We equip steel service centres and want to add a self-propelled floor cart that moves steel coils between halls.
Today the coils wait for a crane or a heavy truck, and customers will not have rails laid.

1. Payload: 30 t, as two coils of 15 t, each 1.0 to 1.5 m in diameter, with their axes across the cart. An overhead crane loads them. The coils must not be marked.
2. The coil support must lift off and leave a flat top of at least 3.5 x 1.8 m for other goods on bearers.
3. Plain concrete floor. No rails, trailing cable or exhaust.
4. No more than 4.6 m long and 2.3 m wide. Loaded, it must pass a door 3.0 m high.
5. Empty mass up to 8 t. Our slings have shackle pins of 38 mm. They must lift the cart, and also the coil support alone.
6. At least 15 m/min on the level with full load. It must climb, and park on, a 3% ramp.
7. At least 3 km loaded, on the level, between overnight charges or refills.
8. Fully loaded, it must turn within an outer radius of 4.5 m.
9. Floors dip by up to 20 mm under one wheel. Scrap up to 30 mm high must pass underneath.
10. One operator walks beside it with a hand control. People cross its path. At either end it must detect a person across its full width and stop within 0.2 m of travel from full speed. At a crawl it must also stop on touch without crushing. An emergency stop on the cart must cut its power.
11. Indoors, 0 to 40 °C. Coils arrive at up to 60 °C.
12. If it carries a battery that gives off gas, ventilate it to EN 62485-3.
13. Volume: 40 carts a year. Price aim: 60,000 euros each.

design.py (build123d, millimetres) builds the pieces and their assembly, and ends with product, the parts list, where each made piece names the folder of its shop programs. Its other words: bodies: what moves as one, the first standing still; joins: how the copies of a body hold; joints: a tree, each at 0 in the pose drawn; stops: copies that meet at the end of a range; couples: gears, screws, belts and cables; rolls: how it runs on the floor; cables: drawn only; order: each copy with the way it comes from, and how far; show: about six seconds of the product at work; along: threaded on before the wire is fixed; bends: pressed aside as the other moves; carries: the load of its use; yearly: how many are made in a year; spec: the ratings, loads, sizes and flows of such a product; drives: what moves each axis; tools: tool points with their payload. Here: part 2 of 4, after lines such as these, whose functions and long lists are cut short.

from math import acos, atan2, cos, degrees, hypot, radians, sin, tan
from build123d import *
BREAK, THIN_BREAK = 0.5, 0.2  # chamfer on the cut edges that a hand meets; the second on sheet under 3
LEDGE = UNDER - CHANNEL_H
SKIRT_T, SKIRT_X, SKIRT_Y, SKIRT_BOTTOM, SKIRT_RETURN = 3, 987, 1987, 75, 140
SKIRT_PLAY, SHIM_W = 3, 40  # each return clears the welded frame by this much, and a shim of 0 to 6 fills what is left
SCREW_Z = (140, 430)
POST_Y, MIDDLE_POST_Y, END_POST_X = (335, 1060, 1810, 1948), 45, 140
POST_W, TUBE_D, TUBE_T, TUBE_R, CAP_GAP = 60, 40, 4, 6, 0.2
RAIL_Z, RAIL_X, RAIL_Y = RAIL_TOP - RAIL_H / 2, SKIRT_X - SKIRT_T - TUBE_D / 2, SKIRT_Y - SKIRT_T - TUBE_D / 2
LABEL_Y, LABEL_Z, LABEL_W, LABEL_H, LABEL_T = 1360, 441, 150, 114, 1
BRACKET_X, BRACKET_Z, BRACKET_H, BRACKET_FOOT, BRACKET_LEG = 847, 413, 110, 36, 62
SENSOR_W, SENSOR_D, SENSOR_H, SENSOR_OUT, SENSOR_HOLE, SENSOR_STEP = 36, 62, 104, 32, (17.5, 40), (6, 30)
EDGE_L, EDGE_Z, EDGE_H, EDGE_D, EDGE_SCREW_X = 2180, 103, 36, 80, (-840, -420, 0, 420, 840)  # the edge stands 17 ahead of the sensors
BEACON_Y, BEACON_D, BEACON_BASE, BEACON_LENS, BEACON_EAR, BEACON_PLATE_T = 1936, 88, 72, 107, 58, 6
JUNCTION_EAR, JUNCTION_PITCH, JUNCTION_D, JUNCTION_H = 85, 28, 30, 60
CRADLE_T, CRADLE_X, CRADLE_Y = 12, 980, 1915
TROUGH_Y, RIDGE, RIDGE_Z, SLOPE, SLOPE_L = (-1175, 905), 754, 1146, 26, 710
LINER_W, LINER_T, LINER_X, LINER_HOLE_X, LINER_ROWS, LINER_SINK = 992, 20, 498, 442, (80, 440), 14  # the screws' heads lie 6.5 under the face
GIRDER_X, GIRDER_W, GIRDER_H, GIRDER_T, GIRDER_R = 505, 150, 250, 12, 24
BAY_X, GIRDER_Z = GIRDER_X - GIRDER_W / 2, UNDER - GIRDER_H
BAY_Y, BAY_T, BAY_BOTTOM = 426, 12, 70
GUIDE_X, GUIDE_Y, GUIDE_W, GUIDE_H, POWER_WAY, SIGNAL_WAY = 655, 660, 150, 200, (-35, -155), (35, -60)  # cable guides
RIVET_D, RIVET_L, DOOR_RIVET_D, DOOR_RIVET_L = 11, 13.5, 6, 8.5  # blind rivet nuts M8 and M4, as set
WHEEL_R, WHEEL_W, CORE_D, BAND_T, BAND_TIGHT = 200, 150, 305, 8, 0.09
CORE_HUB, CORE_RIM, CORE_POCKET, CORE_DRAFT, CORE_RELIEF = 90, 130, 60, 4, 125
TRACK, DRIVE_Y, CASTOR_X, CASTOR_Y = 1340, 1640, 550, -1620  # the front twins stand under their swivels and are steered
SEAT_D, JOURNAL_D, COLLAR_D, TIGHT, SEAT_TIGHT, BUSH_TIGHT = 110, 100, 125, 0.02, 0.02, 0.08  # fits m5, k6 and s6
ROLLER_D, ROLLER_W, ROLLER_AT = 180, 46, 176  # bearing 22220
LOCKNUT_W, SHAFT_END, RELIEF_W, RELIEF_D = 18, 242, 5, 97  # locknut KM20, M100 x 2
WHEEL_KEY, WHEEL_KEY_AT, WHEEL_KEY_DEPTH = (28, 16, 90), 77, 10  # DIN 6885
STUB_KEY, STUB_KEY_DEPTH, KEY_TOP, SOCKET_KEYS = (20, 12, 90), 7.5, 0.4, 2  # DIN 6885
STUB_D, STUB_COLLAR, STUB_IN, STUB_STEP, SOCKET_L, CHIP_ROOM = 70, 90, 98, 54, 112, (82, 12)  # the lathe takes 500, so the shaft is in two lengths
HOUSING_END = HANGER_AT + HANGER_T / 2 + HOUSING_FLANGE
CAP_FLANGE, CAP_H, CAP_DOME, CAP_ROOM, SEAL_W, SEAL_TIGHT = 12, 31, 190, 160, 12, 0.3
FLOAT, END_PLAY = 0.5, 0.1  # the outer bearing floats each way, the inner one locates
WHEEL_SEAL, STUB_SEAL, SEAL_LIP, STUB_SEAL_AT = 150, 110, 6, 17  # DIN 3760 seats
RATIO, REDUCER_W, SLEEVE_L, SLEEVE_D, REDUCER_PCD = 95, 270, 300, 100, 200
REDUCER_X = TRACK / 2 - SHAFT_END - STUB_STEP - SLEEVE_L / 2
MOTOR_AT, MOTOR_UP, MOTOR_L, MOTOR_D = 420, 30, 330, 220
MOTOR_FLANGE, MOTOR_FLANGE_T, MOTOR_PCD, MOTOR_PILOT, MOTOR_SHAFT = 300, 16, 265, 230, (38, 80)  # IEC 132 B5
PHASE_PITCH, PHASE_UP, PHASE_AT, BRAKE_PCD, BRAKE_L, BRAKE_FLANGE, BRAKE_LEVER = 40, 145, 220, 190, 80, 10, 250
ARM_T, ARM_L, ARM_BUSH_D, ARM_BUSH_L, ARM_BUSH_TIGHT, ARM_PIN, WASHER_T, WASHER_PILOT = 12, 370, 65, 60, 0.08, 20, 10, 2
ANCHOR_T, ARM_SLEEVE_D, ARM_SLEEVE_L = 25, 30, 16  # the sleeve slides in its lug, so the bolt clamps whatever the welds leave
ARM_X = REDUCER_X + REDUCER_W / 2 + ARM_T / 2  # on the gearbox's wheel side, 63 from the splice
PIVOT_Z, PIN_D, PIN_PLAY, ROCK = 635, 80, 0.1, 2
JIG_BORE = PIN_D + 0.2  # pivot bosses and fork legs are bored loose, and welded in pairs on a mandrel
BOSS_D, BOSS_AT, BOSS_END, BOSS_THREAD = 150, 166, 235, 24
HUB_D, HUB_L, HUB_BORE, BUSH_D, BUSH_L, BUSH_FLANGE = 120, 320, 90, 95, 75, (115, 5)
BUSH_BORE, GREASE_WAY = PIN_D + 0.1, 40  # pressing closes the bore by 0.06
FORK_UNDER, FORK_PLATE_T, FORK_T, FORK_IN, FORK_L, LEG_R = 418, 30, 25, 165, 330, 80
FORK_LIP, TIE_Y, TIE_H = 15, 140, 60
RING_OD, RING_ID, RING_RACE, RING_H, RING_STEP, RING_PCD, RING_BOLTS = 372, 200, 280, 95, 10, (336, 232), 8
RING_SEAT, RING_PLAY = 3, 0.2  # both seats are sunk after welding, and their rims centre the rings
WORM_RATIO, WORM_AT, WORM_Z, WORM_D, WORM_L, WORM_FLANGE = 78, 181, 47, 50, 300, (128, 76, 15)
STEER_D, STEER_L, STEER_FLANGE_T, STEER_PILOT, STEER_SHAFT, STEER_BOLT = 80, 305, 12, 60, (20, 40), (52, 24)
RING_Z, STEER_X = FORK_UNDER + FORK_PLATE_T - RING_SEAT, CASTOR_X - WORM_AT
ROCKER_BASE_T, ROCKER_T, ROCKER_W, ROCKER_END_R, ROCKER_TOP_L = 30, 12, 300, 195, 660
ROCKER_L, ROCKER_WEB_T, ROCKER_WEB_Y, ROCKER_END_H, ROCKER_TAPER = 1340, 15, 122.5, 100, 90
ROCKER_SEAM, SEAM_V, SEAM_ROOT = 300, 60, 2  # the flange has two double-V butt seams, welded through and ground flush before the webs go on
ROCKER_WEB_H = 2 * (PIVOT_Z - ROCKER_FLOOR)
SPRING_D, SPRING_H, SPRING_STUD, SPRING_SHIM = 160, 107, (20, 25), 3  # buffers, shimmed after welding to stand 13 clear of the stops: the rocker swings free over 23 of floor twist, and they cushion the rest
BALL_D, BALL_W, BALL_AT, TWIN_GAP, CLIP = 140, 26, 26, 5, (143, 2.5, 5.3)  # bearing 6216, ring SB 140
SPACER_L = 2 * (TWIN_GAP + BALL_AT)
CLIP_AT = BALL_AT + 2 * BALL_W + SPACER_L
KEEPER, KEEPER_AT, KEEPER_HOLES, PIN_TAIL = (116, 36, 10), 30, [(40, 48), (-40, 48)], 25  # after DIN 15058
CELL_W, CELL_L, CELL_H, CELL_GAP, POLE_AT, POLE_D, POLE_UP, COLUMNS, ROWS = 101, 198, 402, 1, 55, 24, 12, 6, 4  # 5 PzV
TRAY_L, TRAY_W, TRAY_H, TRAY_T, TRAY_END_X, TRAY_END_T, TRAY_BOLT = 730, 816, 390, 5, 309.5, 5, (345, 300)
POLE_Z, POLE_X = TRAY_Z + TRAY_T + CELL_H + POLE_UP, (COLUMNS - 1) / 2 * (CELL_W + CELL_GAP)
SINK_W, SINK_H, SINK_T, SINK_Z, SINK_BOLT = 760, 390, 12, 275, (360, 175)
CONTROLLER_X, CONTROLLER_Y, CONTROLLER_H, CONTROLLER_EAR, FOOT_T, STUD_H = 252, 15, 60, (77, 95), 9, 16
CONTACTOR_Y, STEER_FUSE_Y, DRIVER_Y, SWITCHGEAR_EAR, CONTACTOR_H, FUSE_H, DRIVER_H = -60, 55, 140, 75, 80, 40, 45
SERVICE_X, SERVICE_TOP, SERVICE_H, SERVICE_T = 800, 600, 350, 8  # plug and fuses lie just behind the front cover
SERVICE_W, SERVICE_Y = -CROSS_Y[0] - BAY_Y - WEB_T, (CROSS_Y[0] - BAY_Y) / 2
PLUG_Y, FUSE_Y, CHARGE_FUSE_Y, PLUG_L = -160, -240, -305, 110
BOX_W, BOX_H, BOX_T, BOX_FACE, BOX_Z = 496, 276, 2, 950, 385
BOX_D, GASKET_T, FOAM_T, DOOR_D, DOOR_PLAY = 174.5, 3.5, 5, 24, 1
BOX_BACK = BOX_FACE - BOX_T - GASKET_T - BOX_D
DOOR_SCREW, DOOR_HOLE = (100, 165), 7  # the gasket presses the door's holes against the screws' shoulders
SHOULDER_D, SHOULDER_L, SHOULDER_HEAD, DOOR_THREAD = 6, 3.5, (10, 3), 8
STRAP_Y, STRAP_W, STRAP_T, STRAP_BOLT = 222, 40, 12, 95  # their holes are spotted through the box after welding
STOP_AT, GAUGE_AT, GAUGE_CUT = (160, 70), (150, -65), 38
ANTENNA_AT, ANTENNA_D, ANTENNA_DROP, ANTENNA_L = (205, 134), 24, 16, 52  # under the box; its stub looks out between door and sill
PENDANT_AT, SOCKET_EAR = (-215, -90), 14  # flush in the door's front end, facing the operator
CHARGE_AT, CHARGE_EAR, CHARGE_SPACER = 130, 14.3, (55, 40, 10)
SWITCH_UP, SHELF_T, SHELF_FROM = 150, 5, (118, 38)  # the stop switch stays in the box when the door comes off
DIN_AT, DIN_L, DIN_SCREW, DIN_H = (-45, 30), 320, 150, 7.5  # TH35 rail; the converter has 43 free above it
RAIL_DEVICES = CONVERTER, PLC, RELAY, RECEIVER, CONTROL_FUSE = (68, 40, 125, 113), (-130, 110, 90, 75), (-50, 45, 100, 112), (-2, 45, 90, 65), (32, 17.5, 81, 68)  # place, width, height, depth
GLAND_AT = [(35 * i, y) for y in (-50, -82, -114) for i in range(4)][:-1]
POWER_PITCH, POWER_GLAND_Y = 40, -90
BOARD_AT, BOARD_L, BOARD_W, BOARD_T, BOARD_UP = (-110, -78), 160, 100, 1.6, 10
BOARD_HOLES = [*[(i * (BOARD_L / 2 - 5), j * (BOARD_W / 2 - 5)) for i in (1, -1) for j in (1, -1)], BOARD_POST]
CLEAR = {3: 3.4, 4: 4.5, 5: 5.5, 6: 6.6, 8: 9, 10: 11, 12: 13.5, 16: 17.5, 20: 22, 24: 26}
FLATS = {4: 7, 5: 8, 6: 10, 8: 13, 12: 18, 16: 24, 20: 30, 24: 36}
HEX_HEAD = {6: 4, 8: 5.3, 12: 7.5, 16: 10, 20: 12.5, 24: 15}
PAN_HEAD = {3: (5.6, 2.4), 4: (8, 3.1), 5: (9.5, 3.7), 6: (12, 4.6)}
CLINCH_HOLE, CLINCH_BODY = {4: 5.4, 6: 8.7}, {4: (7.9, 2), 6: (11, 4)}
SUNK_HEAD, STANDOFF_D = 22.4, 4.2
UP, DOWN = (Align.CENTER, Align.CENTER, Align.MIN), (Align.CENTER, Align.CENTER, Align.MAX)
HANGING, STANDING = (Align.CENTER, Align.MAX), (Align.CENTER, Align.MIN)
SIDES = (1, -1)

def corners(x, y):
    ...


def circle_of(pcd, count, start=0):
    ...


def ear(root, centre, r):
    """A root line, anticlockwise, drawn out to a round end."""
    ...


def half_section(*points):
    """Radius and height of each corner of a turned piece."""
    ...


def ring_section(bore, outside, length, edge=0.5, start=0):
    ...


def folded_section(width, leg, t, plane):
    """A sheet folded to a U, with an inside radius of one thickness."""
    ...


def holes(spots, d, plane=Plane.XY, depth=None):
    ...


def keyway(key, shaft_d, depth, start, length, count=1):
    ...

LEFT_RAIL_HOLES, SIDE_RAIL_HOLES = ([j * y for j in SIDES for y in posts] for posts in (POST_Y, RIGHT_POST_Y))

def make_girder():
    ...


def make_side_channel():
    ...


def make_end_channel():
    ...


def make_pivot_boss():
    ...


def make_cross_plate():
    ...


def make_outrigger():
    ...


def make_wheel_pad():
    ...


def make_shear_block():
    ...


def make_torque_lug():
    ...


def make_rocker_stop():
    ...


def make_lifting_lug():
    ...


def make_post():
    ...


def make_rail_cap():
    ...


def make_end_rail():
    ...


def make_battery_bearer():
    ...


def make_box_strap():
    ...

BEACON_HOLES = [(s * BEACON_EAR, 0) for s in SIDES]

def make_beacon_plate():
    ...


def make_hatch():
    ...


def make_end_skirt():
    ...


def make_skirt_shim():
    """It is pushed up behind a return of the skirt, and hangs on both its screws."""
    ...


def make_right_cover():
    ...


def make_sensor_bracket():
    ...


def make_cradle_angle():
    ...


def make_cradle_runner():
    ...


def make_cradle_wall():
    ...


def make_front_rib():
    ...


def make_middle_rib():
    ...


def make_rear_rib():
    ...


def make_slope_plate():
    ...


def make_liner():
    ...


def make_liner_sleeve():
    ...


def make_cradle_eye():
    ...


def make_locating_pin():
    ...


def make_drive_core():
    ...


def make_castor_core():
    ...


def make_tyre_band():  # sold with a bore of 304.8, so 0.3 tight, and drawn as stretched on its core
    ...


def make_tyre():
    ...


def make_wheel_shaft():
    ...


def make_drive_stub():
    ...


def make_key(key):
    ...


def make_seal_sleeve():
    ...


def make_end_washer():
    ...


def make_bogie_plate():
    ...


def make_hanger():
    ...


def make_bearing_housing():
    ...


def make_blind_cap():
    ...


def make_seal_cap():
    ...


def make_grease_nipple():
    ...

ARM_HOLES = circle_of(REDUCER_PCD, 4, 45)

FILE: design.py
def make_torque_arm():
    hub, eye = REDUCER_PCD / 2 + 25, ARM_BUSH_D / 2 + 22
    lean = acos((hub - eye) / ARM_L)
    with BuildPart() as arm:
        with BuildSketch():
            with BuildLine():
                low, high = (hub * sin(lean), hub * cos(lean)), (eye * sin(lean), ARM_L + eye * cos(lean))
                Line(low, high)
                ThreePointArc(high, (0, ARM_L + eye), (-high[0], high[1]))
                Line((-high[0], high[1]), (-low[0], low[1]))
                ThreePointArc((-low[0], low[1]), (0, -hub), low)
            make_face()
        extrude(amount=ARM_T / 2, both=True)
        holes([(0, 0)], SLEEVE_D + 20)
        holes([(0, ARM_L)], ARM_BUSH_D - ARM_BUSH_TIGHT)
        holes(ARM_HOLES, CLEAR[16])
    return arm.part


def make_bearing_inner(bore, outside, width):
    """Inner ring, with the rolling elements and their cage as one band."""
    wall = (outside - bore) / 2
    with BuildPart() as ring:
        revolve(ring_section(bore, bore + 0.6 * wall, width, 1.5))
        revolve(ring_section(bore + 0.4 * wall, outside - 0.55 * wall - 0.06, width - 6, 1, 3))
    return ring.part


def make_bearing_outer(bore, outside, width):
    with BuildPart() as ring:
        revolve(ring_section(outside - 0.55 * (outside - bore) / 2, outside, width, 1.5))
    return ring.part


def make_lip_seal(bore, outside):
    a, b = bore / 2, (outside + SEAL_TIGHT) / 2
    with BuildPart() as seal:
        revolve(half_section((a + 1, 0), (b, 0), (b, SEAL_W), (b - 2.5, SEAL_W), (b - 2.5, 3), (a + 4, 3), (a + 3, SEAL_W - 2), (a, SEAL_W - 2), (a, SEAL_W - 4)))
    return seal.part


def make_locknut():
    with BuildPart() as nut:
        revolve(half_section((JOURNAL_D / 2, 0), (60, 0), (65, 4), (65, LOCKNUT_W), (JOURNAL_D / 2, LOCKNUT_W)))
        with PolarLocations(65, 4):
            Box(8, 10, LOCKNUT_W, align=UP, mode=Mode.SUBTRACT)
    return nut.part


MOTOR_HOLES, BRAKE_HOLES = circle_of(MOTOR_PCD, 4, 45), circle_of(BRAKE_PCD, 4, 45)
MOTOR_FACE = Plane(origin=(0, -MOTOR_AT, MOTOR_UP), x_dir=(1, 0, 0), z_dir=(0, -1, 0))
PINION_L, REDUCER_TAP, INPUT_BEARING = MOTOR_AT - SLEEVE_D / 2 + 1, 30, (62, 16, 120)
KEYED_PLAY = 0.03  # F7 on k6: gearbox and brake slide onto the motor's keys


def make_reducer_case():
    with BuildPart() as case:
        with BuildSketch(Plane.YZ) as outline:
            Polygon((160, -145), (160, 235), (-280, 235), (-280, -85), (-130, -145), align=None)
            fillet(outline.vertices(), 60)
        extrude(amount=REDUCER_W / 2 - 12, both=True)
        Cylinder(REDUCER_PCD / 2 + 22, REDUCER_W, rotation=(0, 90, 0))
        with Locations(*[(x, y - 60, 235) for x, y in corners(90, 120)]):
            Box(60, 70, 20, align=UP)  # feet, unused
        with Locations(MOTOR_FACE):
            Cylinder(100, MOTOR_AT - 270, align=DOWN)
            Cylinder(MOTOR_FLANGE / 2, 20, align=DOWN)
        holes([(0, 0)], MOTOR_PILOT + 0.05, MOTOR_FACE, 5)
        holes([(0, 0)], 64, MOTOR_FACE, 105)
        holes([(0, 0)], 30.1, MOTOR_FACE, MOTOR_AT)
        with Locations(MOTOR_FACE.offset(END_PLAY - INPUT_BEARING[2])):
            Cylinder(INPUT_BEARING[0] / 2 + END_PLAY, INPUT_BEARING[1] + 2 * END_PLAY, align=DOWN, mode=Mode.SUBTRACT)
        holes(MOTOR_HOLES, 12, MOTOR_FACE, 21)
        holes([(0, 0)], SLEEVE_D + 0.1, Plane.YZ)
        for s in SIDES:
            holes(ARM_HOLES, 16, Plane.YZ.offset(s * REDUCER_W / 2), REDUCER_TAP)
    return case.part


def make_reducer_output():
    with BuildPart() as sleeve:
        revolve(ring_section(STUB_D, SLEEVE_D, SLEEVE_L, 1))
        keyway(STUB_KEY, STUB_D, STUB_KEY_DEPTH, 0, SLEEVE_L)
    return sleeve.part


def make_reducer_input():
    bore, depth = (MOTOR_SHAFT[0] + KEYED_PLAY) / 2, MOTOR_SHAFT[1] + 2
    with BuildPart() as pinion:
        revolve(half_section((0, -PINION_L), (15, -PINION_L), (15, -104), (30, -104), (30, -8), (bore, -8), (bore, -depth), (0, -depth)))
        with Locations((0, 0, -INPUT_BEARING[2])):
            Cylinder(INPUT_BEARING[0] / 2, INPUT_BEARING[1], align=DOWN)  # its bearing, as a collar
        Box(bore + 3.3, 10, depth, align=(Align.MIN, Align.CENTER, Align.MAX), mode=Mode.SUBTRACT)
    return pinion.part


HALL_AT = (0, PHASE_UP + 26)


def make_motor_stator():
    with BuildPart() as stator:
        Cylinder(MOTOR_PILOT / 2, 4, align=DOWN)
        Cylinder(MOTOR_FLANGE / 2, MOTOR_FLANGE_T, align=UP)
        Cylinder(MOTOR_D / 2 - 12, MOTOR_L, align=UP)
        with Locations((0, 0, 50)), PolarLocations(MOTOR_D / 2 - 7, 20, 9):
            Box(14, 5, MOTOR_L - 80, align=UP)  # cooling fins
        with Locations((0, 0, MOTOR_L)):
            Cylinder(MOTOR_D / 2, 20, align=DOWN)
        with Locations((0, PHASE_UP - 6, PHASE_AT - 20)):
            Box(130, 94, 130, align=DOWN)  # terminal box
            with Locations(*[(k * PHASE_PITCH, 6, 0) for k in (-1, 0, 1)]):
                Cylinder(13, 20, align=UP)
        with Locations((*HALL_AT, PHASE_AT)):
            Cylinder(8, 20, align=DOWN)
        holes([(0, 0)], 40.1)
        holes([(0, 0)], 132, Plane.XY.offset(MOTOR_L / 2), MOTOR_L / 2 - 44)
        holes(MOTOR_HOLES, CLEAR[12], depth=MOTOR_FLANGE_T)
        holes(BRAKE_HOLES, 8, Plane.XY.offset(MOTOR_L), 16)
    return stator.part


def make_motor_rotor():
    r, reach = MOTOR_SHAFT[0] / 2, MOTOR_SHAFT[1]
    with BuildPart() as rotor:
        revolve(half_section((0, -reach), (r - 1, -reach), (r, 1 - reach), (r, -4), (20, -4), (20, 45), (65, 45), (65, MOTOR_L - 45), (20, MOTOR_L - 45), (20, MOTOR_L + 2), (15, MOTOR_L + 2), (15, MOTOR_L + 42), (0, MOTOR_L + 42)))
        with Locations((0, 0, -12)):
            Box(r + 3, 10, 63, align=(Align.MIN, Align.CENTER, Align.MAX))  # key
        with Locations((0, 0, MOTOR_L + 6)):
            Box(18, 8, 32, align=(Align.MIN, Align.CENTER, Align.MIN))  # key for the brake
    return rotor.part


def make_brake_body():
    with BuildPart() as brake:
        Cylinder(BRAKE_PCD / 2 + 10, BRAKE_FLANGE, align=UP)
        Cylinder(80, BRAKE_L, align=UP)
        with Locations((0, 0, 45)):
            Cylinder(6, BRAKE_LEVER, rotation=(0, 90, 0), align=UP)  # hand release
            with Locations((BRAKE_LEVER, 0)):
                Sphere(14)
        holes([(0, 0)], 56, depth=46)
        holes([(0, 0)], 142, Plane.XY.offset(18), 6.3)
        holes(BRAKE_HOLES, CLEAR[8], depth=BRAKE_FLANGE)
    return brake.part


def make_brake_disc():
    with BuildPart() as disc:
        revolve(half_section((15 + KEYED_PLAY / 2, 2), (26, 2), (26, 12), (70, 12), (70, 24), (26, 24), (26, 40), (15 + KEYED_PLAY / 2, 40)))
        Box(18.3, 8, 40, align=(Align.MIN, Align.CENTER, Align.MIN), mode=Mode.SUBTRACT)
    return disc.part


def make_bush_layer(bore, outside, length):
    """Core tube, rubber or shell of the torque arm's bush."""
    with BuildPart() as layer:
        revolve(ring_section(bore, outside, length, 0.5, -length / 2))
    return layer.part


def make_arm_sleeve():
    with BuildPart() as sleeve:
        revolve(ring_section(ARM_PIN + 0.5, ARM_SLEEVE_D, ARM_SLEEVE_L))
    return sleeve.part


# ======== Rocker and steered castors

OUTER_RING_HOLES, INNER_RING_HOLES = (circle_of(pcd, RING_BOLTS, 22.5) for pcd in RING_PCD)
PAD_CLAMPS, FORK_CLAMPS = corners(83, 83), corners(40, 40)  # these holes hold the weldments on the mill, and then drain the rings
ROCKER_SEAT, FORK_SEAT = (RING_RACE - 10, RING_OD + RING_PLAY), (RING_ID - 10, RING_RACE - 1 + RING_PLAY)


def ring_seat(seat, z):
    with BuildSketch(Plane.XY.offset(z)) as sketch:
        Circle(seat[1] / 2)
        Circle(seat[0] / 2, mode=Mode.SUBTRACT)
    extrude(sketch.sketch, amount=RING_SEAT, both=True, mode=Mode.SUBTRACT)


def weld_bevels(end):
    """Half of a double V, on an end of the rocker's tension flange."""
    chamfer(end.edges().filter_by(Axis.Y), (ROCKER_BASE_T - SEAM_ROOT) / 2, angle=SEAM_V / 2, reference=end)


def make_rocker_base():
    with BuildPart() as base:
        Box(2 * ROCKER_SEAM, ROCKER_W, ROCKER_BASE_T, align=UP)
        for k in (0, -1):
            weld_bevels(base.faces().sort_by(Axis.X)[k])
        holes([(0, 0)], GREASE_WAY)
    return base.part


def ring_pad_outline():
    with BuildSketch() as outline:
        Rectangle(CASTOR_X - ROCKER_SEAM, ROCKER_W, align=(Align.MAX, Align.CENTER))
        Circle(ROCKER_END_R)
        fillet(outline.vertices().group_by(Axis.X)[1], 100)
    return outline.sketch


def make_ring_pad():
    with BuildPart() as pad:
        extrude(ring_pad_outline(), amount=ROCKER_BASE_T)
        weld_bevels(pad.faces().sort_by(Axis.X)[0])
        ring_seat(ROCKER_SEAT, 0)
        holes(OUTER_RING_HOLES, CLEAR[16])
        holes([(0, 0)], SPRING_STUD[0])
        holes(PAD_CLAMPS, CLEAR[6])
    return pad.part


def make_rocker_web():
    top, knee, end = ROCKER_WEB_H / 2, ROCKER_TOP_L / 2, ROCKER_L / 2
    half = [(end, -top), (end, ROCKER_END_H - top), (knee + ROCKER_TAPER, ROCKER_END_H - top), (knee, top)]
    with BuildPart() as web:
        with BuildSketch():
            Polygon(*half, *[(-x, y) for x, y in half[::-1]], align=None)
        extrude(amount=ROCKER_WEB_T / 2, both=True)
        holes([(0, 0)], HUB_D + 0.4)
    return web.part


def make_rocker_top():
    with BuildPart() as top:
        with BuildSketch():
            RectangleRounded(ROCKER_TOP_L, ROCKER_W, 10)
        extrude(amount=ROCKER_T)
    return top.part


def make_rocker_hub():
    seat, r, end = BUSH_D / 2, HUB_D / 2, HUB_L / 2
    half = [(HUB_BORE / 2, end - BUSH_L - 3), (seat, end - BUSH_L - 3), (seat, end - 1), (seat + 1, end), (r - 1, end), (r, end - 1)]
    with BuildPart() as hub:
        revolve(half_section(*half, *[(x, -z) for x, z in half[::-1]]))
        holes([(0, 0)], 8, Plane.XZ.offset(r), r / 2)  # grease for both bushes
    return hub.part


def make_rocker_spring():
    with BuildPart() as block:
        Cylinder(SPRING_D / 2, SPRING_H, align=UP)
        fillet(block.edges().sort_by(Axis.Z)[-1], 5)
        Cylinder(SPRING_STUD[0] / 2, SPRING_STUD[1], align=DOWN)
    return block.part


def make_buffer_shim():
    """Drawn at its middle size; 0 to 6 goes under each buffer, to suit the welds."""
    with BuildPart() as shim:
        Cylinder(SPRING_D / 2, SPRING_SHIM, align=UP)
        holes([(0, 0)], CLEAR[SPRING_STUD[0]])
    return shim.part


def make_rocker_nipple():
    with BuildPart() as nipple:
        with BuildSketch():
            RegularPolygon(4.5, 6, major_radius=False)
        extrude(amount=3)
        revolve(half_section((0, -6), (4, -6), (4, 3), (2.4, 4), (2.4, 6), (3.25, 7.5), (2, 10), (0, 10)))
    return nipple.part


def make_rocker_bush():
    bore, r, (flange, thick) = BUSH_BORE / 2, (BUSH_D + BUSH_TIGHT) / 2, BUSH_FLANGE
    with BuildPart() as bush:
        revolve(half_section((bore + 1, -BUSH_L), (r - 0.6, -BUSH_L), (r, 2 - BUSH_L), (r, 0), (flange / 2, 0), (flange / 2, thick), (bore + 1, thick), (bore, thick - 1), (bore, 1 - BUSH_L)))
    return bush.part


KEEPER_PLAY, AXLE_NOSE = 0.5, 12


def kept_pin(d, reach, nose=0):
    """A pin with a lead-in at both ends, and a slot for its keeper plate just outside the fork."""
    revolve(half_section((0, -reach - nose), (d / 2 - 1.5 - nose / 4, -reach - nose), (d / 2, 4 - reach), (d / 2, reach + PIN_TAIL - 1), (d / 2 - 1, reach + PIN_TAIL), (0, reach + PIN_TAIL)))
    with Locations((0, KEEPER_AT - KEEPER_PLAY, reach)):
        Box(d, d, KEEPER[2] + KEEPER_PLAY, align=(Align.CENTER, Align.MIN, Align.MIN), mode=Mode.SUBTRACT)


def make_rocker_pin():
    with BuildPart() as pin:
        kept_pin(PIN_D - PIN_PLAY, BOSS_END)
    return pin.part


def make_castor_axle():
    with BuildPart() as axle:
        kept_pin(PIN_D - 2 * TIGHT, FORK_IN + FORK_T, AXLE_NOSE)
    return axle.part


def make_keeper():
    with BuildPart() as keeper:
        with BuildSketch():
            with Locations((0, KEEPER_AT)):
                RectangleRounded(KEEPER[0], KEEPER[1], 4, align=STANDING)
        extrude(amount=KEEPER[2])
        holes(KEEPER_HOLES, CLEAR[12])
    return keeper.part


def make_fork_plate():
    with BuildPart() as plate:
        with BuildSketch():
            RectangleRounded(2 * (FORK_IN + FORK_T + FORK_LIP), FORK_L, 20)
        extrude(amount=FORK_PLATE_T)
        ring_seat(FORK_SEAT, FORK_PLATE_T)
        holes(INNER_RING_HOLES, CLEAR[16])
        holes(FORK_CLAMPS, CLEAR[6])
    return plate.part


def make_fork_leg():
    top, half = FORK_UNDER - WHEEL_R, FORK_L / 2 - FORK_LIP
    knee = top - TIE_H - 10
    with BuildPart() as leg:
        extrude(ear([(half, knee), (half, top), (-half, top), (-half, knee)], (0, 0), LEG_R), amount=FORK_T / 2, both=True)
        holes([(0, 0)], JIG_BORE)
        holes(KEEPER_HOLES, 12)
    return leg.part


def make_fork_tie():
    with BuildPart() as tie:
        with BuildSketch():
            Rectangle(2 * FORK_IN, TIE_H, align=HANGING)
        extrude(amount=ROCKER_T / 2, both=True)
    return tie.part


SPACER_D, END_SPACER_L = 95, FORK_IN - TWIN_GAP - CLIP_AT - KEEPER_PLAY
SPACER_NECK, COLLAR_PLAY = 3.5, 1  # a collar holds each spacer within 1 of the axis until the axle is in, and then runs clear


def make_axle_spacer():
    """Its collar lies in a race spacer, or in both cores of a twin, which it holds in line."""
    with BuildPart() as spacer:
        revolve(ring_section(PIN_D + 0.2, SPACER_D, SPACER_L))
        revolve(ring_section(SPACER_D - 4, CORE_RELIEF - COLLAR_PLAY, SPACER_L - 2 * SPACER_NECK, start=SPACER_NECK))
    return spacer.part


def make_end_spacer():
    """Its collar lies in the core's mouth, where it also shields the bearing."""
    with BuildPart() as spacer:
        revolve(ring_section(PIN_D + 0.2, SPACER_D, END_SPACER_L))
        revolve(ring_section(SPACER_D - 4, BALL_D - COLLAR_PLAY, WHEEL_W - CLIP_AT - SPACER_NECK - 1, start=SPACER_NECK))
    return spacer.part


def make_race_spacer():
    with BuildPart() as spacer:
        revolve(ring_section(CORE_RELIEF + 1, BALL_D - 0.3, SPACER_L))
    return spacer.part


def make_circlip():
    with BuildPart() as clip:
        with BuildSketch():
            Circle(CLIP[0] / 2)
            Circle(CLIP[0] / 2 - CLIP[2], mode=Mode.SUBTRACT)
            Rectangle(CLIP[0], 30, align=(Align.MIN, Align.CENTER), mode=Mode.SUBTRACT)
        extrude(amount=CLIP[1])
    return clip.part


RACE_Z, RACE_BALL, RING_TAP, WORM_WHEEL_W, WORM_BEARING = 74, 9, 28, 24, (60, 16, 118)
STEER_HOLES = corners(*STEER_BOLT)
WORM_FACES = [Plane(origin=(-WORM_AT, j * WORM_L / 2, WORM_Z), x_dir=(-j, 0, 0), z_dir=(0, j, 0)) for j in SIDES]


def make_slewing_inner():
    """The slewing gearbox's output ring, with its worm wheel."""
    with BuildPart() as ring:
        revolve(ring_section(RING_ID, RING_RACE - 1, RING_H - 7, 1))
        revolve(ring_section(RING_RACE - 10, 2 * WORM_AT - WORM_D, WORM_WHEEL_W, 1, WORM_Z - WORM_WHEEL_W / 2))
        with Locations((0, 0, RACE_Z)):
            Torus(RING_RACE / 2, RACE_BALL)  # the row of balls
        holes(INNER_RING_HOLES, 16, depth=RING_TAP)
    return ring.part

def make_slewing_outer():
    """The slewing gearbox's case; the motor fits either end of its worm."""
    with BuildPart() as case:
        revolve(ring_section(RING_RACE + 1, RING_OD, RING_H - RING_STEP, 1, RING_STEP))
        with Locations(WORM_FACES[0]):
            Cylinder(WORM_FLANGE[1] / 2 - 2, WORM_L, align=DOWN)
        with Locations(*WORM_FACES):
            Box(*WORM_FLANGE, align=DOWN)
        with Locations((0, 0, RACE_Z)):
            Torus(RING_RACE / 2, RACE_BALL + 0.05, mode=Mode.SUBTRACT)
        with Locations((0, 0, WORM_Z)):
            Cylinder(WORM_AT - WORM_D / 2 + 1, WORM_WHEEL_W + 2, mode=Mode.SUBTRACT)
        holes([(0, 0)], WORM_D, WORM_FACES[0])
        for face in WORM_FACES:
            holes([(0, 0)], STEER_PILOT + 0.05, face, 4)
            holes(STEER_HOLES, 8, face, WORM_FLANGE[2] + 1)
            with Locations(face.offset(WORM_BEARING[2] - WORM_L / 2)):
                Cylinder(WORM_BEARING[0] / 2 + END_PLAY, WORM_BEARING[1] + 2 * END_PLAY, mode=Mode.SUBTRACT)
        holes(OUTER_RING_HOLES, 16, Plane.XY.offset(RING_H), RING_TAP)
    return case.part


def make_slewing_worm():
    r, bore, depth = WORM_D / 2 - END_PLAY, (STEER_SHAFT[0] + KEYED_PLAY) / 2, STEER_SHAFT[1] + 2
    with BuildPart() as worm:
        revolve(half_section((0, -WORM_L), (r, -WORM_L), (r, -5), (0, -5)))
        with Locations(*[(0, 0, j * WORM_BEARING[2] - WORM_L / 2) for j in SIDES]):
            Cylinder(WORM_BEARING[0] / 2, WORM_BEARING[1])  # its bearings, as collars
        with BuildSketch(Plane.XY.offset(-WORM_L)):
            RegularPolygon(FLATS[16] / 2, 6, major_radius=False)  # a socket wrench steers a dead cart
        extrude(amount=-20)
        holes([(0, 0)], 2 * bore, depth=depth)
        Box(bore + 2.8, 6, depth, align=(Align.MIN, Align.CENTER, Align.MAX), mode=Mode.SUBTRACT)
    return worm.part


def make_steering_motor():
    with BuildPart() as motor:
        Cylinder(STEER_PILOT / 2, 3, align=DOWN)
        Box(*WORM_FLANGE[:2], STEER_FLANGE_T, align=UP)
        Cylinder(STEER_D / 2, 130, align=UP)  # planetary stages
        with BuildSketch(Plane.XY.offset(130)):
            RectangleRounded(STEER_D, STEER_D, 10)
        extrude(amount=STEER_L - 165)
        Cylinder(35, STEER_L - 15, align=UP)  # encoder
        Cylinder(12, STEER_L, align=UP)  # plug
        holes([(0, 0)], STEER_SHAFT[0] + 0.1, depth=60)
        with Locations((0, 0, 20)):
            Cylinder(20 + END_PLAY, 12 + 2 * END_PLAY, mode=Mode.SUBTRACT)
        holes(STEER_HOLES, CLEAR[8], depth=STEER_FLANGE_T)
    return motor.part


def make_steering_shaft():
    r, reach = STEER_SHAFT[0] / 2, STEER_SHAFT[1]
    with BuildPart() as shaft:
        revolve(half_section((0, -reach), (r - 1, -reach), (r, 1 - reach), (r, 14), (20, 14), (20, 26), (r, 26), (r, 55), (0, 55)))
        with Locations((0, 0, -8)):
            Box(r + 2.5, 6, 28, align=(Align.MIN, Align.CENTER, Align.MAX))  # key
    return shaft.part


# ======== Battery and power plate

def make_battery_tray():
    with BuildPart() as tray:
        extrude(folded_section(TRAY_W, TRAY_H, TRAY_T, Plane.YZ), amount=TRAY_L / 2, both=True)
        holes(corners(*TRAY_BOLT), CLEAR[12])
    return tray.part


def make_tray_end():
    with BuildPart() as end:
        with BuildSketch() as outline:
            Rectangle(TRAY_W - 2 * TRAY_T, TRAY_H + 80, align=STANDING)
            chamfer(outline.vertices().group_by(Axis.Y)[0], TRAY_T + 1)
            fillet(outline.vertices().group_by(Axis.Y)[-1], 40)
        extrude(amount=TRAY_END_T / 2, both=True)
        holes([(s * 250, TRAY_H + 40) for s in SIDES], 30)  # for the lifting hooks
    return end.part


def make_cell():
    with BuildPart() as cell:
        with BuildSketch():
            RectangleRounded(CELL_W, CELL_L, 5)
        extrude(amount=CELL_H)
        with Locations((0, 0, CELL_H)):
            Cylinder(17, 14, align=UP)  # relief valve
            with Locations((0, POLE_AT), (0, -POLE_AT)):
                Cylinder(POLE_D / 2, 2 * POLE_UP, align=UP)
    return cell.part


CONTROLLER_HOLES = [(s * CONTROLLER_X + x, CONTROLLER_Y + y) for s in SIDES for x, y in corners(*CONTROLLER_EAR)]
SWITCHGEAR_HOLES = [(s * SWITCHGEAR_EAR, y) for y in (CONTACTOR_Y, STEER_FUSE_Y, DRIVER_Y) for s in SIDES]
PHASE_Y, BATTERY_STUD, SIGNAL_X, STUD_X = WHEEL_R + MOTOR_UP + PHASE_UP - SINK_Z - CONTROLLER_Y, (35, -80), 25, 35


def make_heat_sink_plate():
    with BuildPart() as plate:
        with BuildSketch():
            RectangleRounded(SINK_W, SINK_H, 10)
        extrude(amount=SINK_T)
        holes(corners(*SINK_BOLT), CLEAR[8])
        holes(CONTROLLER_HOLES + SWITCHGEAR_HOLES, 6)
    return plate.part


def make_motor_controller():
    with BuildPart() as controller:
        Box(2 * CONTROLLER_EAR[0] + 18, 230, FOOT_T, align=UP)
        Box(2 * CONTROLLER_EAR[0] - 24, 226, CONTROLLER_H, align=UP)
        fillet(controller.edges().group_by(Axis.Z)[-1], 5)
        with Locations((0, 0, CONTROLLER_H)):
            with Locations(*[(k * PHASE_PITCH, PHASE_Y) for k in (-1, 0, 1)], *[(s * BATTERY_STUD[0], BATTERY_STUD[1]) for s in SIDES]):
                Cylinder(10, STUD_H, align=UP)
            with Locations((SIGNAL_X, 0), (-SIGNAL_X, 0)):
                Box(34, 20, STUD_H, align=UP)
        holes(corners(*CONTROLLER_EAR), CLEAR[6])
    return controller.part


COIL_PLUG, DRIVER_STUD, DRIVER_PLUG = 22, -20, 28


def switchgear_foot(width):
    Box(2 * SWITCHGEAR_EAR + 20, width, FOOT_T, align=UP)
    holes([(s * SWITCHGEAR_EAR, 0) for s in SIDES], CLEAR[6])


def make_contactor():
    with BuildPart() as contactor:
        switchgear_foot(50)
        Box(110, 66, CONTACTOR_H, align=UP)
        with Locations((0, 0, CONTACTOR_H)):
            with Locations((STUD_X, 0), (-STUD_X, 0)):
                Cylinder(10, STUD_H, align=UP)
            with Locations((0, COIL_PLUG), (0, -COIL_PLUG)):
                Box(20, 12, STUD_H, align=UP)  # plugs of the coil and of the mirror contact
    return contactor.part


def make_steering_driver():
    with BuildPart() as driver:
        switchgear_foot(90)
        Box(124, 90, DRIVER_H, align=UP)
        fillet(driver.edges().group_by(Axis.Z)[-1], 4)
        with Locations((0, 0, DRIVER_H)):
            with Locations((STUD_X, DRIVER_STUD), (-STUD_X, DRIVER_STUD)):
                Cylinder(8, STUD_H, align=UP)
            with Locations((STUD_X, DRIVER_PLUG), (-STUD_X, DRIVER_PLUG), (0, 0)):
                Box(28, 20, STUD_H, align=UP)  # plugs of both motors and of the signals
    return driver.part


def make_fuse():
    with BuildPart() as fuse:
        switchgear_foot(40)
        Box(110, 40, FUSE_H, align=UP)
        with Locations((STUD_X, 0, FUSE_H), (-STUD_X, 0, FUSE_H)):
            Cylinder(10, STUD_H, align=UP)
    return fuse.part


PLUG_POLE, PLUG_UP = 17, 40


def make_battery_plug():
    with BuildPart() as plug:
        switchgear_foot(50)
        Box(PLUG_L, 70, PLUG_UP + 17, align=UP)
        with Locations((0, 0, PLUG_UP + 17)):
            Box(14, 60, 22, align=UP)  # pull handle
    return plug.part


# ======== Control box

POWER_GLANDS = [(STOP_AT[0] + s * POWER_PITCH / 2, POWER_GLAND_Y) for s in SIDES]
DIN_HOLES = [(DIN_AT[0] + s * DIN_SCREW, DIN_AT[1]) for s in SIDES]
STANDOFF_AT = [(BOARD_AT[0] + x, BOARD_AT[1] + y) for x, y in BOARD_HOLES]
SOCKET_HOLES = [(s * SOCKET_EAR, -s * SOCKET_EAR) for s in SIDES]
PENDANT_HOLES = [(-PENDANT_AT[0] - x, PENDANT_AT[1] + y) for x, y in SOCKET_HOLES]  # the door is drawn from inside
CHARGE_HOLES = [(s * CHARGE_EAR, CHARGE_AT) for s in SIDES]
DOOR_HOLES = [(s * DOOR_SCREW[0], DOOR_SCREW[1]) for s in SIDES]
DOOR_W, DOOR_H, DOOR_AT = BOX_W + 2 * (BOX_T + DOOR_PLAY), BOX_H + 2 * (BOX_T + DOOR_PLAY), BOX_FACE - BOX_BACK
STOP_HOLE, PENDANT_HOLE, SOCKET_DEPTH, GLAND_HOLE = 22.5, 22, 26, 16.3


def pan(w, h, depth):
    """A sheet with all four edges folded up."""
    # The four corner seams are welded shut and ground; their beads aren't drawn
    extrude(folded_section(w, depth, BOX_T, Plane.XZ), amount=h / 2 - 2 * BOX_T, both=True)
    extrude(folded_section(h, depth, BOX_T, Plane.YZ), amount=w / 2 - 2 * BOX_T, both=True)


def make_control_box():
    with BuildPart() as box:
        pan(BOX_W, BOX_H, BOX_D)
        holes(GLAND_AT, GLAND_HOLE)
        holes(POWER_GLANDS, 25.3)
        holes(corners(STRAP_Y, STRAP_BOLT), CLINCH_HOLE[6])
        holes(STANDOFF_AT, STANDOFF_D)
        holes(DIN_HOLES, 4)
        holes(DOOR_HOLES, DOOR_RIVET_D, Plane.YZ)
        holes(CHARGE_HOLES, CLINCH_HOLE[6], Plane.YZ.offset(-BOX_W / 2), 2 * BOX_T)
        holes([ANTENNA_AT], GLAND_HOLE, Plane.XZ.offset(BOX_H / 2), 2 * BOX_T)
    return box.part


def folded_door():
    """The door before its rim is broken."""
    with BuildPart() as door:
        pan(DOOR_W, DOOR_H, DOOR_D)
        holes([(-STOP_AT[0], STOP_AT[1])], STOP_HOLE)
        holes([(-PENDANT_AT[0], PENDANT_AT[1])], PENDANT_HOLE)
        holes(PENDANT_HOLES, CLINCH_HOLE[4])
        with Locations((-GAUGE_AT[0], GAUGE_AT[1])):
            Box(GAUGE_CUT, GAUGE_CUT, 2 * BOX_T, mode=Mode.SUBTRACT)
        holes([(y, DOOR_AT - z - (DOOR_HOLE - SHOULDER_D) / 2) for y, z in DOOR_HOLES], DOOR_HOLE, Plane.YZ)
    return door.part


def make_box_door():
    with BuildPart() as door:
        add(folded_door())
        chamfer(door.edges().group_by(Axis.Z)[-1], THIN_BREAK)
    return door.part


def make_switch_shelf():
    with BuildPart() as shelf:
        with BuildSketch():
            with Locations(SHELF_FROM):
                Rectangle(BOX_W / 2 - BOX_T - SHELF_FROM[0], BOX_H / 2 - BOX_T - SHELF_FROM[1], align=Align.MIN)
            with Locations((STOP_AT[0], SHELF_FROM[1])):
                SlotCenterToCenter(2 * (STOP_AT[1] - SHELF_FROM[1]), STOP_HOLE, rotation=90, mode=Mode.SUBTRACT)
        extrude(amount=SHELF_T)
    return shelf.part


def make_door_gasket():
    with BuildPart() as gasket:
        with BuildSketch():
            RectangleRounded(BOX_W, BOX_H, 3)
            RectangleRounded(BOX_W - 18, BOX_H - 18, 3, mode=Mode.SUBTRACT)
        extrude(amount=FOAM_T)  # squeezed by 30%
    return gasket.part


def make_interface_board():
    with BuildPart() as board:
        Box(BOARD_L, BOARD_W, BOARD_T, align=UP)
        holes(BOARD_HOLES, 3.2)
    return board.part


def make_din_rail():
    with BuildPart() as rail:
        with BuildSketch(Plane.YZ):
            Rectangle(27, DIN_H, align=STANDING)
            with Locations((0, DIN_H)):
                Rectangle(35, 1, align=HANGING)
            with Locations((0, 1)):
                Rectangle(25, DIN_H, align=STANDING, mode=Mode.SUBTRACT)
        extrude(amount=DIN_L / 2, both=True)
        holes([(s * DIN_SCREW, 0) for s in SIDES], CLEAR[4])
    return rail.part


def make_rail_device(sizes):
    """A module with a clip for the TH35 rail and a plug-in terminal above and below on its front."""
    _, width, height, depth = sizes
    with BuildPart() as device:
        Box(width, height, depth - 10, align=UP)
        Box(width, 50, 4, align=DOWN)  # only the clip stands proud of its back, so it can be tilted onto the rail
        Box(width, 35.1, 1.05, align=DOWN, mode=Mode.SUBTRACT)
        Box(width, 33.8, 4, align=DOWN, mode=Mode.SUBTRACT)
        with Locations((0, height / 2 - 12, depth), (0, 12 - height / 2, depth)):
            Box(width - 4, 14, 10, align=DOWN)
    return device.part


DISCONNECT_L, STEM_L, KNOB_AT, STOP_TRAVEL = 76, 72, 58, 6
STOP_STUD, STOP_AUX = (-52, -56), (-45, 0, -40)  # the studs face the door, below the shelf


def make_disconnect():
    with BuildPart() as switch:
        Box(70, 64, DISCONNECT_L, align=DOWN)
        Cylinder(11, 14, align=UP)
        Cylinder(7, KNOB_AT - STOP_TRAVEL, align=UP)
        holes([(0, 0)], 8.1, Plane.XY.offset(KNOB_AT), KNOB_AT + 1)
        Cylinder(7, 10 + STOP_TRAVEL, align=DOWN, mode=Mode.SUBTRACT)
        with Locations(*[(s * POWER_PITCH / 2, *STOP_STUD) for s in SIDES]):
            with Locations((0, 8)):
                Box(22, 40, 5, align=DOWN)  # terminal tongue
            Cylinder(9, STUD_H, align=UP)
        with Locations(STOP_AUX):
            Box(12, 24, 18, align=(Align.MIN, Align.CENTER, Align.CENTER))  # plug of the auxiliary contacts
    return switch.part


def make_stop_plunger():
    with BuildPart() as plunger:
        Cylinder(4, STEM_L, align=UP)
        Cylinder(6.9, 10, align=DOWN)
    return plunger.part


def make_stop_knob():
    with BuildPart() as knob:
        with BuildSketch(Plane.XZ):
            with BuildLine():
                Polyline((30, 21), (30, 16), (14, 12), (12, 0), (4, 0), (4, 16), (0, 16), (0, 29))
                TangentArc((0, 29), (30, 21), tangent=(1, 0))
            make_face()
        revolve()
    return knob.part


def make_battery_gauge():
    with BuildPart() as gauge:
        Box(GAUGE_CUT + 8, GAUGE_CUT + 8, 3, align=UP)
        Box(GAUGE_CUT - 0.2, GAUGE_CUT - 0.2, 40, align=DOWN)
        with Locations((0, 0, -BOX_T)):
            Box(GAUGE_CUT + 1, 10, 4, align=DOWN)  # spring clips
        with Locations((0, 4, 3)):
            Box(30, 18, 1, mode=Mode.SUBTRACT)  # display
    return gauge.part


def make_pendant_socket():
    with BuildPart() as socket:
        with BuildSketch():
            RectangleRounded(2 * SOCKET_EAR + 10, 2 * SOCKET_EAR + 10, 4)
        extrude(amount=3)
        Cylinder(12, 6, align=UP)  # sealing cap
        Cylinder(PENDANT_HOLE / 2 - 0.2, SOCKET_DEPTH, align=DOWN)
        holes(SOCKET_HOLES, CLEAR[4])
    return socket.part


CHARGE_T, CHARGE_L = 25, 80


def make_charging_socket():
    with BuildPart() as socket:
        Box(55, CHARGE_L, CHARGE_T, align=UP)
        with Locations((12, CHARGE_L / 2, CHARGE_T / 2), (-12, CHARGE_L / 2, CHARGE_T / 2)):
            Box(20, 40, 18, mode=Mode.SUBTRACT)
        holes([(s * CHARGE_EAR, 0) for s in SIDES], CLEAR[6])
    return socket.part


def make_socket_spacer():
    with BuildPart() as spacer:
        with BuildSketch():
            RectangleRounded(*CHARGE_SPACER[:2], 4)
        extrude(amount=-CHARGE_SPACER[2])
        holes([(s * CHARGE_EAR, 0) for s in SIDES], CLEAR[6])
    return spacer.part


def make_antenna():
    with BuildPart() as antenna:
        with Locations((0, 0, ANTENNA_DROP)):
            Cylinder(ANTENNA_D / 2, ANTENNA_L, rotation=(-90, 0, 0), align=UP)
        fillet(antenna.edges().sort_by(Axis.Y)[-1], 4)
        Cylinder(ANTENNA_D / 2 + 2, ANTENNA_DROP + ANTENNA_D / 2 + 2, align=UP)
        Cylinder(8, 10, align=DOWN)
    return antenna.part


GLAND_L, GLAND_THREAD = 25, 9


def make_gland(d, bore):
    with BuildPart() as gland:
        with BuildSketch():
            RegularPolygon(d / 2 + 3, 6, major_radius=False)
        extrude(amount=4)
        revolve(half_section((0, -GLAND_THREAD), (d / 2, -GLAND_THREAD), (d / 2, 7), (d / 2 + 2.5, 7), (d / 2 + 2.5, GLAND_L - 5), (d / 2, GLAND_L), (0, GLAND_L)))
        holes([(0, 0)], bore)
    return gland.part


def make_grommet(hole, bore, wall):
    a, b = bore / 2, hole / 2
    with BuildPart() as grommet:
        revolve(half_section((a, -wall - 2), (b, -wall - 2), (b + 0.8, -wall), (b, -wall), (b, 0), (b + 2.5, 0), (b + 2, 2), (a, 2)))
    return grommet.part


# ======== Sensors and signals

WINDOW_W, WINDOW_H, WINDOW_UP, WINDOW_IN = 28, 62, 14, 8
LENS_THREAD = (80, 10)


def make_obstacle_sensor():
    with BuildPart() as sensor:
        Box(SENSOR_W, SENSOR_D, SENSOR_H)
        fillet(sensor.edges().filter_by(Axis.X), 3)
        with Locations((0, -SENSOR_D / 2, -SENSOR_H / 2)):
            Box(SENSOR_W, 2 * SENSOR_STEP[0], 2 * SENSOR_STEP[1], mode=Mode.SUBTRACT)  # under the window's hood
        with Locations((0, -SENSOR_D / 2, WINDOW_UP)):
            Box(WINDOW_W, 2 * WINDOW_IN, WINDOW_H, mode=Mode.SUBTRACT)
        holes(corners(*SENSOR_HOLE), CLEAR[5], Plane.YZ)
    return sensor.part


def make_sensor_window():
    with BuildPart() as window:
        Box(WINDOW_W, WINDOW_H, 3, align=UP)
        with Locations((0, 13), (0, -13)):
            Cylinder(10, 5, align=UP)  # sender and receiver lenses
    return window.part


def make_beacon_base():
    with BuildPart() as base:
        Cylinder(BEACON_D / 2, BEACON_BASE, align=UP)
        with BuildSketch():
            SlotCenterToCenter(2 * BEACON_EAR, 18)
        extrude(amount=3)
        holes(BEACON_HOLES, CLEAR[5])
        holes([(0, 0)], LENS_THREAD[0], Plane.XY.offset(BEACON_BASE), LENS_THREAD[1] + 4)
    return base.part


def make_beacon_lens():
    r = BEACON_D / 2 - 1
    with BuildPart() as lens:
        with BuildSketch(Plane.XZ) as section:
            Rectangle(r, BEACON_LENS, align=Align.MIN)
            fillet(section.vertices().sort_by_distance((r, BEACON_LENS, 0))[0], 18)
            with Locations(*[(r, 14 + 11 * k) for k in range(5)]):
                RegularPolygon(1, 4, mode=Mode.SUBTRACT)  # Fresnel ribs
        revolve()
        Cylinder(LENS_THREAD[0] / 2, LENS_THREAD[1], align=DOWN)
    return lens.part


CARRIER_H, CARRIER_T = 24, 12


def make_edge_carrier():
    with BuildPart() as carrier:
        Box(EDGE_L - 10, CARRIER_H, CARRIER_T, align=UP)
        holes([(x, 0) for x in EDGE_SCREW_X], 6, depth=CARRIER_T - 2)
    return carrier.part


def make_safety_edge():
    with BuildPart() as edge:
        with BuildSketch(Plane.YZ) as section:
            Polygon((-EDGE_H / 2, 0), (EDGE_H / 2, 0), (EDGE_H / 2 - 3, EDGE_D), (3 - EDGE_H / 2, EDGE_D), align=None)
            fillet(section.vertices().group_by(Axis.Y)[-1], 14)
        extrude(amount=EDGE_L / 2, both=True)
        Box(EDGE_L - 10, CARRIER_H, CARRIER_T, align=UP, mode=Mode.SUBTRACT)
    return edge.part


def make_junction_box():
    with BuildPart() as box:
        Box(2 * JUNCTION_EAR + 16, 30, 4, align=UP)
        Box(5 * JUNCTION_PITCH + 6, JUNCTION_H, JUNCTION_D, align=UP)
        with Locations(*[(k * JUNCTION_PITCH, JUNCTION_H / 2, JUNCTION_D / 2) for k in range(-2, 3)]):
            Cylinder(8, 24, rotation=(90, 0, 0))  # M12 plugs
        holes([(s * JUNCTION_EAR, 0) for s in SIDES], CLEAR[4])
    return box.part


# ======== Fasteners

def make_hex_bolt(d, length):
    with BuildPart() as bolt:
        with BuildSketch():
            RegularPolygon(FLATS[d] / 2, 6, major_radius=False)
        extrude(amount=HEX_HEAD[d])
        Cylinder(d / 2, length, align=DOWN)
    return bolt.part


def make_nut(d, height, flats=None):
    with BuildPart() as nut:
        with BuildSketch():
            RegularPolygon((flats or FLATS[d]) / 2, 6, major_radius=False)
            Circle(d / 2, mode=Mode.SUBTRACT)
        extrude(amount=height)
    return nut.part


def make_pan_screw(d, length):
    head, height = PAN_HEAD[d]
    with BuildPart() as screw:
        revolve(half_section((0, -length), (d / 2, -length), (d / 2, 0), (head / 2, 0), (head / 2, height / 2), (0.3 * head, height), (0, height)))
    return screw.part


def hexagon_socket(flats, top, depth):
    with BuildSketch(Plane.XY.offset(top)) as sketch:
        RegularPolygon(flats / 2, 6, major_radius=False)
    extrude(sketch.sketch, amount=-depth, mode=Mode.SUBTRACT)


def make_button_screw(d, length):
    r, height = 0.875 * d, 0.55 * d
    with BuildPart() as screw:
        with BuildSketch(Plane.XZ):
            with BuildLine():
                Polyline((0.4 * d, height), (0, height), (0, -length), (d / 2, -length), (d / 2, 0), (r, 0), (r, 0.08 * d))
                RadiusArc((r, 0.08 * d), (0.4 * d, height), -d)
            make_face()
        revolve()
        hexagon_socket(0.6 * d, height, height / 2)
    return screw.part


def make_door_screw():
    """Its shoulder seats on the rivet nut and pins the door without drawing the flange in."""
    with BuildPart() as screw:
        Cylinder(2, DOOR_THREAD, align=DOWN)
        Cylinder(SHOULDER_D / 2, SHOULDER_L, align=UP)
        with Locations((0, 0, SHOULDER_L)):
            Cylinder(SHOULDER_HEAD[0] / 2, SHOULDER_HEAD[1], align=UP)
        hexagon_socket(3, SHOULDER_L + SHOULDER_HEAD[1], 2.5)
    return screw.part


def make_sunk_screw(d, length):
    with BuildPart() as screw:
        revolve(half_section((0, -length), (d / 2, -length), (d / 2, (d - SUNK_HEAD) / 2), (SUNK_HEAD / 2, 0), (0, 0)))
    return screw.part


def make_clinch_nut(d):
    shank, (body, height) = CLINCH_HOLE[d], CLINCH_BODY[d]
    with BuildPart() as nut:
        revolve(half_section((d / 2, -0.9), (shank / 2, -0.9), (shank / 2, 0), (body / 2, 0), (body / 2, height), (d / 2, height)))
    return nut.part


def make_clinch_stud():
    with BuildPart() as stud:
        Cylinder(2, 8, align=UP)
    return stud.part


def make_rivet_nut(d, body, length, wall):  # its bulge behind the wall isn't drawn
    with BuildPart() as nut:
        Cylinder(body / 2, length, align=DOWN)
        holes([(0, 0)], d)
        holes([(0, 0)], CLEAR[d], depth=wall)
    return nut.part


def make_standoff():
    with BuildPart() as standoff:
        Cylinder(STANDOFF_D / 2, BOARD_UP, align=UP)
        holes([(0, 0)], 3)
    return standoff.part


# ======== Places

def facing(origin, normal):
    """An upright frame: z along the normal, y up."""
    return Location(Plane(origin=origin, x_dir=Vector(0, 0, 1).cross(Vector(normal)), z_dir=normal))


def across(x, y, z, s=1):
    return facing((x, y, z), (0, -s, 0))


def along(x, y, z, s=1):
    return facing((x, y, z), (s, 0, 0))


def at(place, spots, z=0, flip=False):
    return [place * Pos(x, y, z) * Rot(180 * flip, 0, 0) for x, y in spots]


FLIP, HERE = Rot(180, 0, 0), Location()
ENDS = (HERE, Rot(0, 0, 180))  # front and rear, or left and right
AXLES = [Pos(s * TRACK / 2, DRIVE_Y, WHEEL_R) * Rot(0, s * 90, 0) for s in SIDES]  # z points outward
HALVES = [axle * turn for axle in AXLES for turn in (HERE, FLIP)]  # outer, inner
HOUSINGS = [half * Pos(0, 0, -FLOAT * (k % 2 == 0)) * Rot(0, 0, 180 * (k < 2)) for k, half in enumerate(HALVES)]  # x points up
CAPS = [place * Pos(0, 0, HOUSING_END) for place in HOUSINGS]
STUBS = [axle * FLIP * Pos(0, 0, SHAFT_END) for axle in AXLES]
REDUCERS = [Pos(s * REDUCER_X, DRIVE_Y, WHEEL_R) for s in SIDES]
MOTORS = [place * Location(MOTOR_FACE) for place in REDUCERS]
BRAKES = [place * Pos(0, 0, MOTOR_L) * end for place, end in zip(MOTORS, ENDS)]  # both hand releases point outward
ARMS = [along(s * ARM_X, DRIVE_Y, WHEEL_R, -s) for s in SIDES]
SWIVELS = [Pos(s * CASTOR_X, CASTOR_Y, 0) for s in SIDES]
FORKS = [along(s * CASTOR_X, CASTOR_Y, WHEEL_R) for s in SIDES]
STEERS = [across(s * STEER_X, CASTOR_Y + WORM_L / 2, RING_Z + WORM_Z, -1) for s in SIDES]
TWINS = [fork * turn * Pos(0, 0, TWIN_GAP) for fork in FORKS for turn in (HERE, FLIP)]
PIVOT = across(0, CASTOR_Y, PIVOT_Z, -1)
KEEPERS = [PIVOT * Pos(0, 0, BOSS_END), *[fork * Pos(0, 0, FORK_IN + FORK_T) for fork in FORKS]]
SLOPES = [Pos(0, y, 0) * end * Pos(0, -RIDGE, RIDGE_Z) * Rot(-SLOPE, 0, 0) for y in TROUGH_Y for end in ENDS]
LINERS = [slope * Pos(s * LINER_X, SLOPE_L / 2, CRADLE_T + LINER_T) for slope in SLOPES for s in SIDES]
BRACKETS = [end * across(s * BRACKET_X, -SKIRT_Y, BRACKET_Z) * Rot(0, 0, 90 - s * 90) for end in ENDS for s in SIDES]
SENSORS = [end * Pos(s * (BRACKET_X - SENSOR_W / 2), -SKIRT_Y - SENSOR_OUT, BRACKET_Z) for end in ENDS for s in SIDES]
EDGES = [end * across(0, -SKIRT_Y, EDGE_Z) for end in ENDS]
BEACONS = [end * Pos(0, -BEACON_Y, LEDGE - BEACON_PLATE_T) * FLIP for end in ENDS]
JUNCTIONS = [end * across(0, TUBE_D / 2 - RAIL_Y, RAIL_Z, -1) for end in ENDS]
LABEL = along(SKIRT_X, -LABEL_Y, LABEL_Z)
SINK = across(0, BAY_Y + BAY_T / 2, SINK_Z, -1)
GEAR = SINK * Pos(0, 0, SINK_T)
CONTROLLERS = [GEAR * Pos(-s * CONTROLLER_X, CONTROLLER_Y) for s in SIDES]
DRIVER = GEAR * Pos(0, DRIVER_Y)
SERVICE = along(SERVICE_X, SERVICE_Y, SERVICE_TOP)
BOX = along(BOX_BACK, 0, BOX_Z)
DOOR = BOX * Pos(0, 0, DOOR_AT)
SWITCH = BOX * Pos(*STOP_AT, SWITCH_UP)
GUIDES = [across(GUIDE_X, BAY_Y, GIRDER_Z), along(GIRDER_X, GUIDE_Y, GIRDER_Z)]
SIDE_POSTS = [(end, y) for end, row in zip(ENDS, (LEFT_RAIL_HOLES, SIDE_RAIL_HOLES)) for y in row]
RIVETS = [*[end * along(SKIRT_X - SKIRT_T, y, z) for end, y in SIDE_POSTS for z in SCREW_Z], *[end * across(-END_POST_X, SKIRT_T - SKIRT_Y, z) for end in ENDS for z in SCREW_Z]]
COVER_SCREWS = [p * Pos(0, 0, SKIRT_T + SKIRT_PLAY * (round(abs(p.position.Y)) == POST_Y[-1])) for p in RIVETS]
PENDANT = DOOR * Pos(*PENDANT_AT)
ANTENNA = BOX * Location(Plane.XZ.offset(BOX_H / 2)) * Pos(*ANTENNA_AT)
CHARGE = BOX * Pos(-BOX_W / 2 - CHARGE_SPACER[2], 0, CHARGE_AT) * Location(Plane(origin=(0, 0, 0), x_dir=(0, 1, 0), z_dir=(-1, 0, 0))) * Rot(0, 0, 180)
DEVICES = [BOX * Pos(sizes[0], DIN_AT[1], BOX_T + DIN_H) for sizes in RAIL_DEVICES]
CELL_AT = [(i * (CELL_W + CELL_GAP) - POLE_X, (-1) ** i * (j - (ROWS - 1) / 2) * (CELL_L + CELL_GAP)) for i in range(COLUMNS) for j in range(ROWS)]  # in series

if __name__ == "__main__":
    girder, side_channel, end_channel, pivot_boss = make_girder(), make_side_channel(), make_end_channel(), make_pivot_boss()
    cross_plate, outrigger, wheel_pad, shear_block = make_cross_plate(), make_outrigger(), make_wheel_pad(), make_shear_block()
    torque_lug, rocker_stop, lifting_lug, post, end_rail = make_torque_lug(), make_rocker_stop(), make_lifting_lug(), make_post(), make_end_rail()
    rail_cap, bearer, strap, beacon_plate, hatch = make_rail_cap(), make_battery_bearer(), make_box_strap(), make_beacon_plate(), make_hatch()
    end_skirt, skirt_shim, right_cover, bracket = make_end_skirt(), make_skirt_shim(), make_right_cover(), make_sensor_bracket()
    cradle_angle, runner, cradle_wall, eye, locating_pin = make_cradle_angle(), make_cradle_runner(), make_cradle_wall(), make_cradle_eye(), make_locating_pin()

    front_rib, middle_rib, rear_rib, slope_plate, liner = make_front_rib(), make_middle_rib(), make_rear_rib(), make_slope_plate(), make_liner()
    liner_sleeve, tyre_band, nipple = make_liner_sleeve(), make_tyre_band(), make_grease_nipple()
    drive_core, castor_core, tyre, wheel_shaft, stub = make_drive_core(), make_castor_core(), make_tyre(), make_wheel_shaft(), make_drive_stub()
    wheel_key, stub_key, seal_sleeve, end_washer, locknut = make_key(WHEEL_KEY), make_key(STUB_KEY), make_seal_sleeve(), make_end_washer(), make_locknut()
    bogie_plate, hanger, housing, blind_cap, seal_cap = make_bogie_plate(), make_hanger(), make_bearing_housing(), make_blind_cap(), make_seal_cap()
    roller_inner, roller_outer = make_bearing_inner(JOURNAL_D, ROLLER_D, ROLLER_W), make_bearing_outer(JOURNAL_D, ROLLER_D, ROLLER_W)
    ball_inner, ball_outer = make_bearing_inner(PIN_D, BALL_D, BALL_W), make_bearing_outer(PIN_D, BALL_D, BALL_W)
    wheel_seal, stub_seal, torque_arm = make_lip_seal(COLLAR_D, WHEEL_SEAL), make_lip_seal(STUB_COLLAR, STUB_SEAL), make_torque_arm()
    reducer_case, reducer_output, reducer_input = make_reducer_case(), make_reducer_output(), make_reducer_input()
    stator, rotor, brake_body, brake_disc = make_motor_stator(), make_motor_rotor(), make_brake_body(), make_brake_disc()
    rocker_web, rocker_bush, keeper, slewing_inner, slewing_outer = make_rocker_web(), make_rocker_bush(), make_keeper(), make_slewing_inner(), make_slewing_outer()
    rocker_spring, buffer_shim, worm, steering_motor, steering_shaft, fuse = make_rocker_spring(), make_buffer_shim(), make_slewing_worm(), make_steering_motor(), make_steering_shaft(), make_fuse()
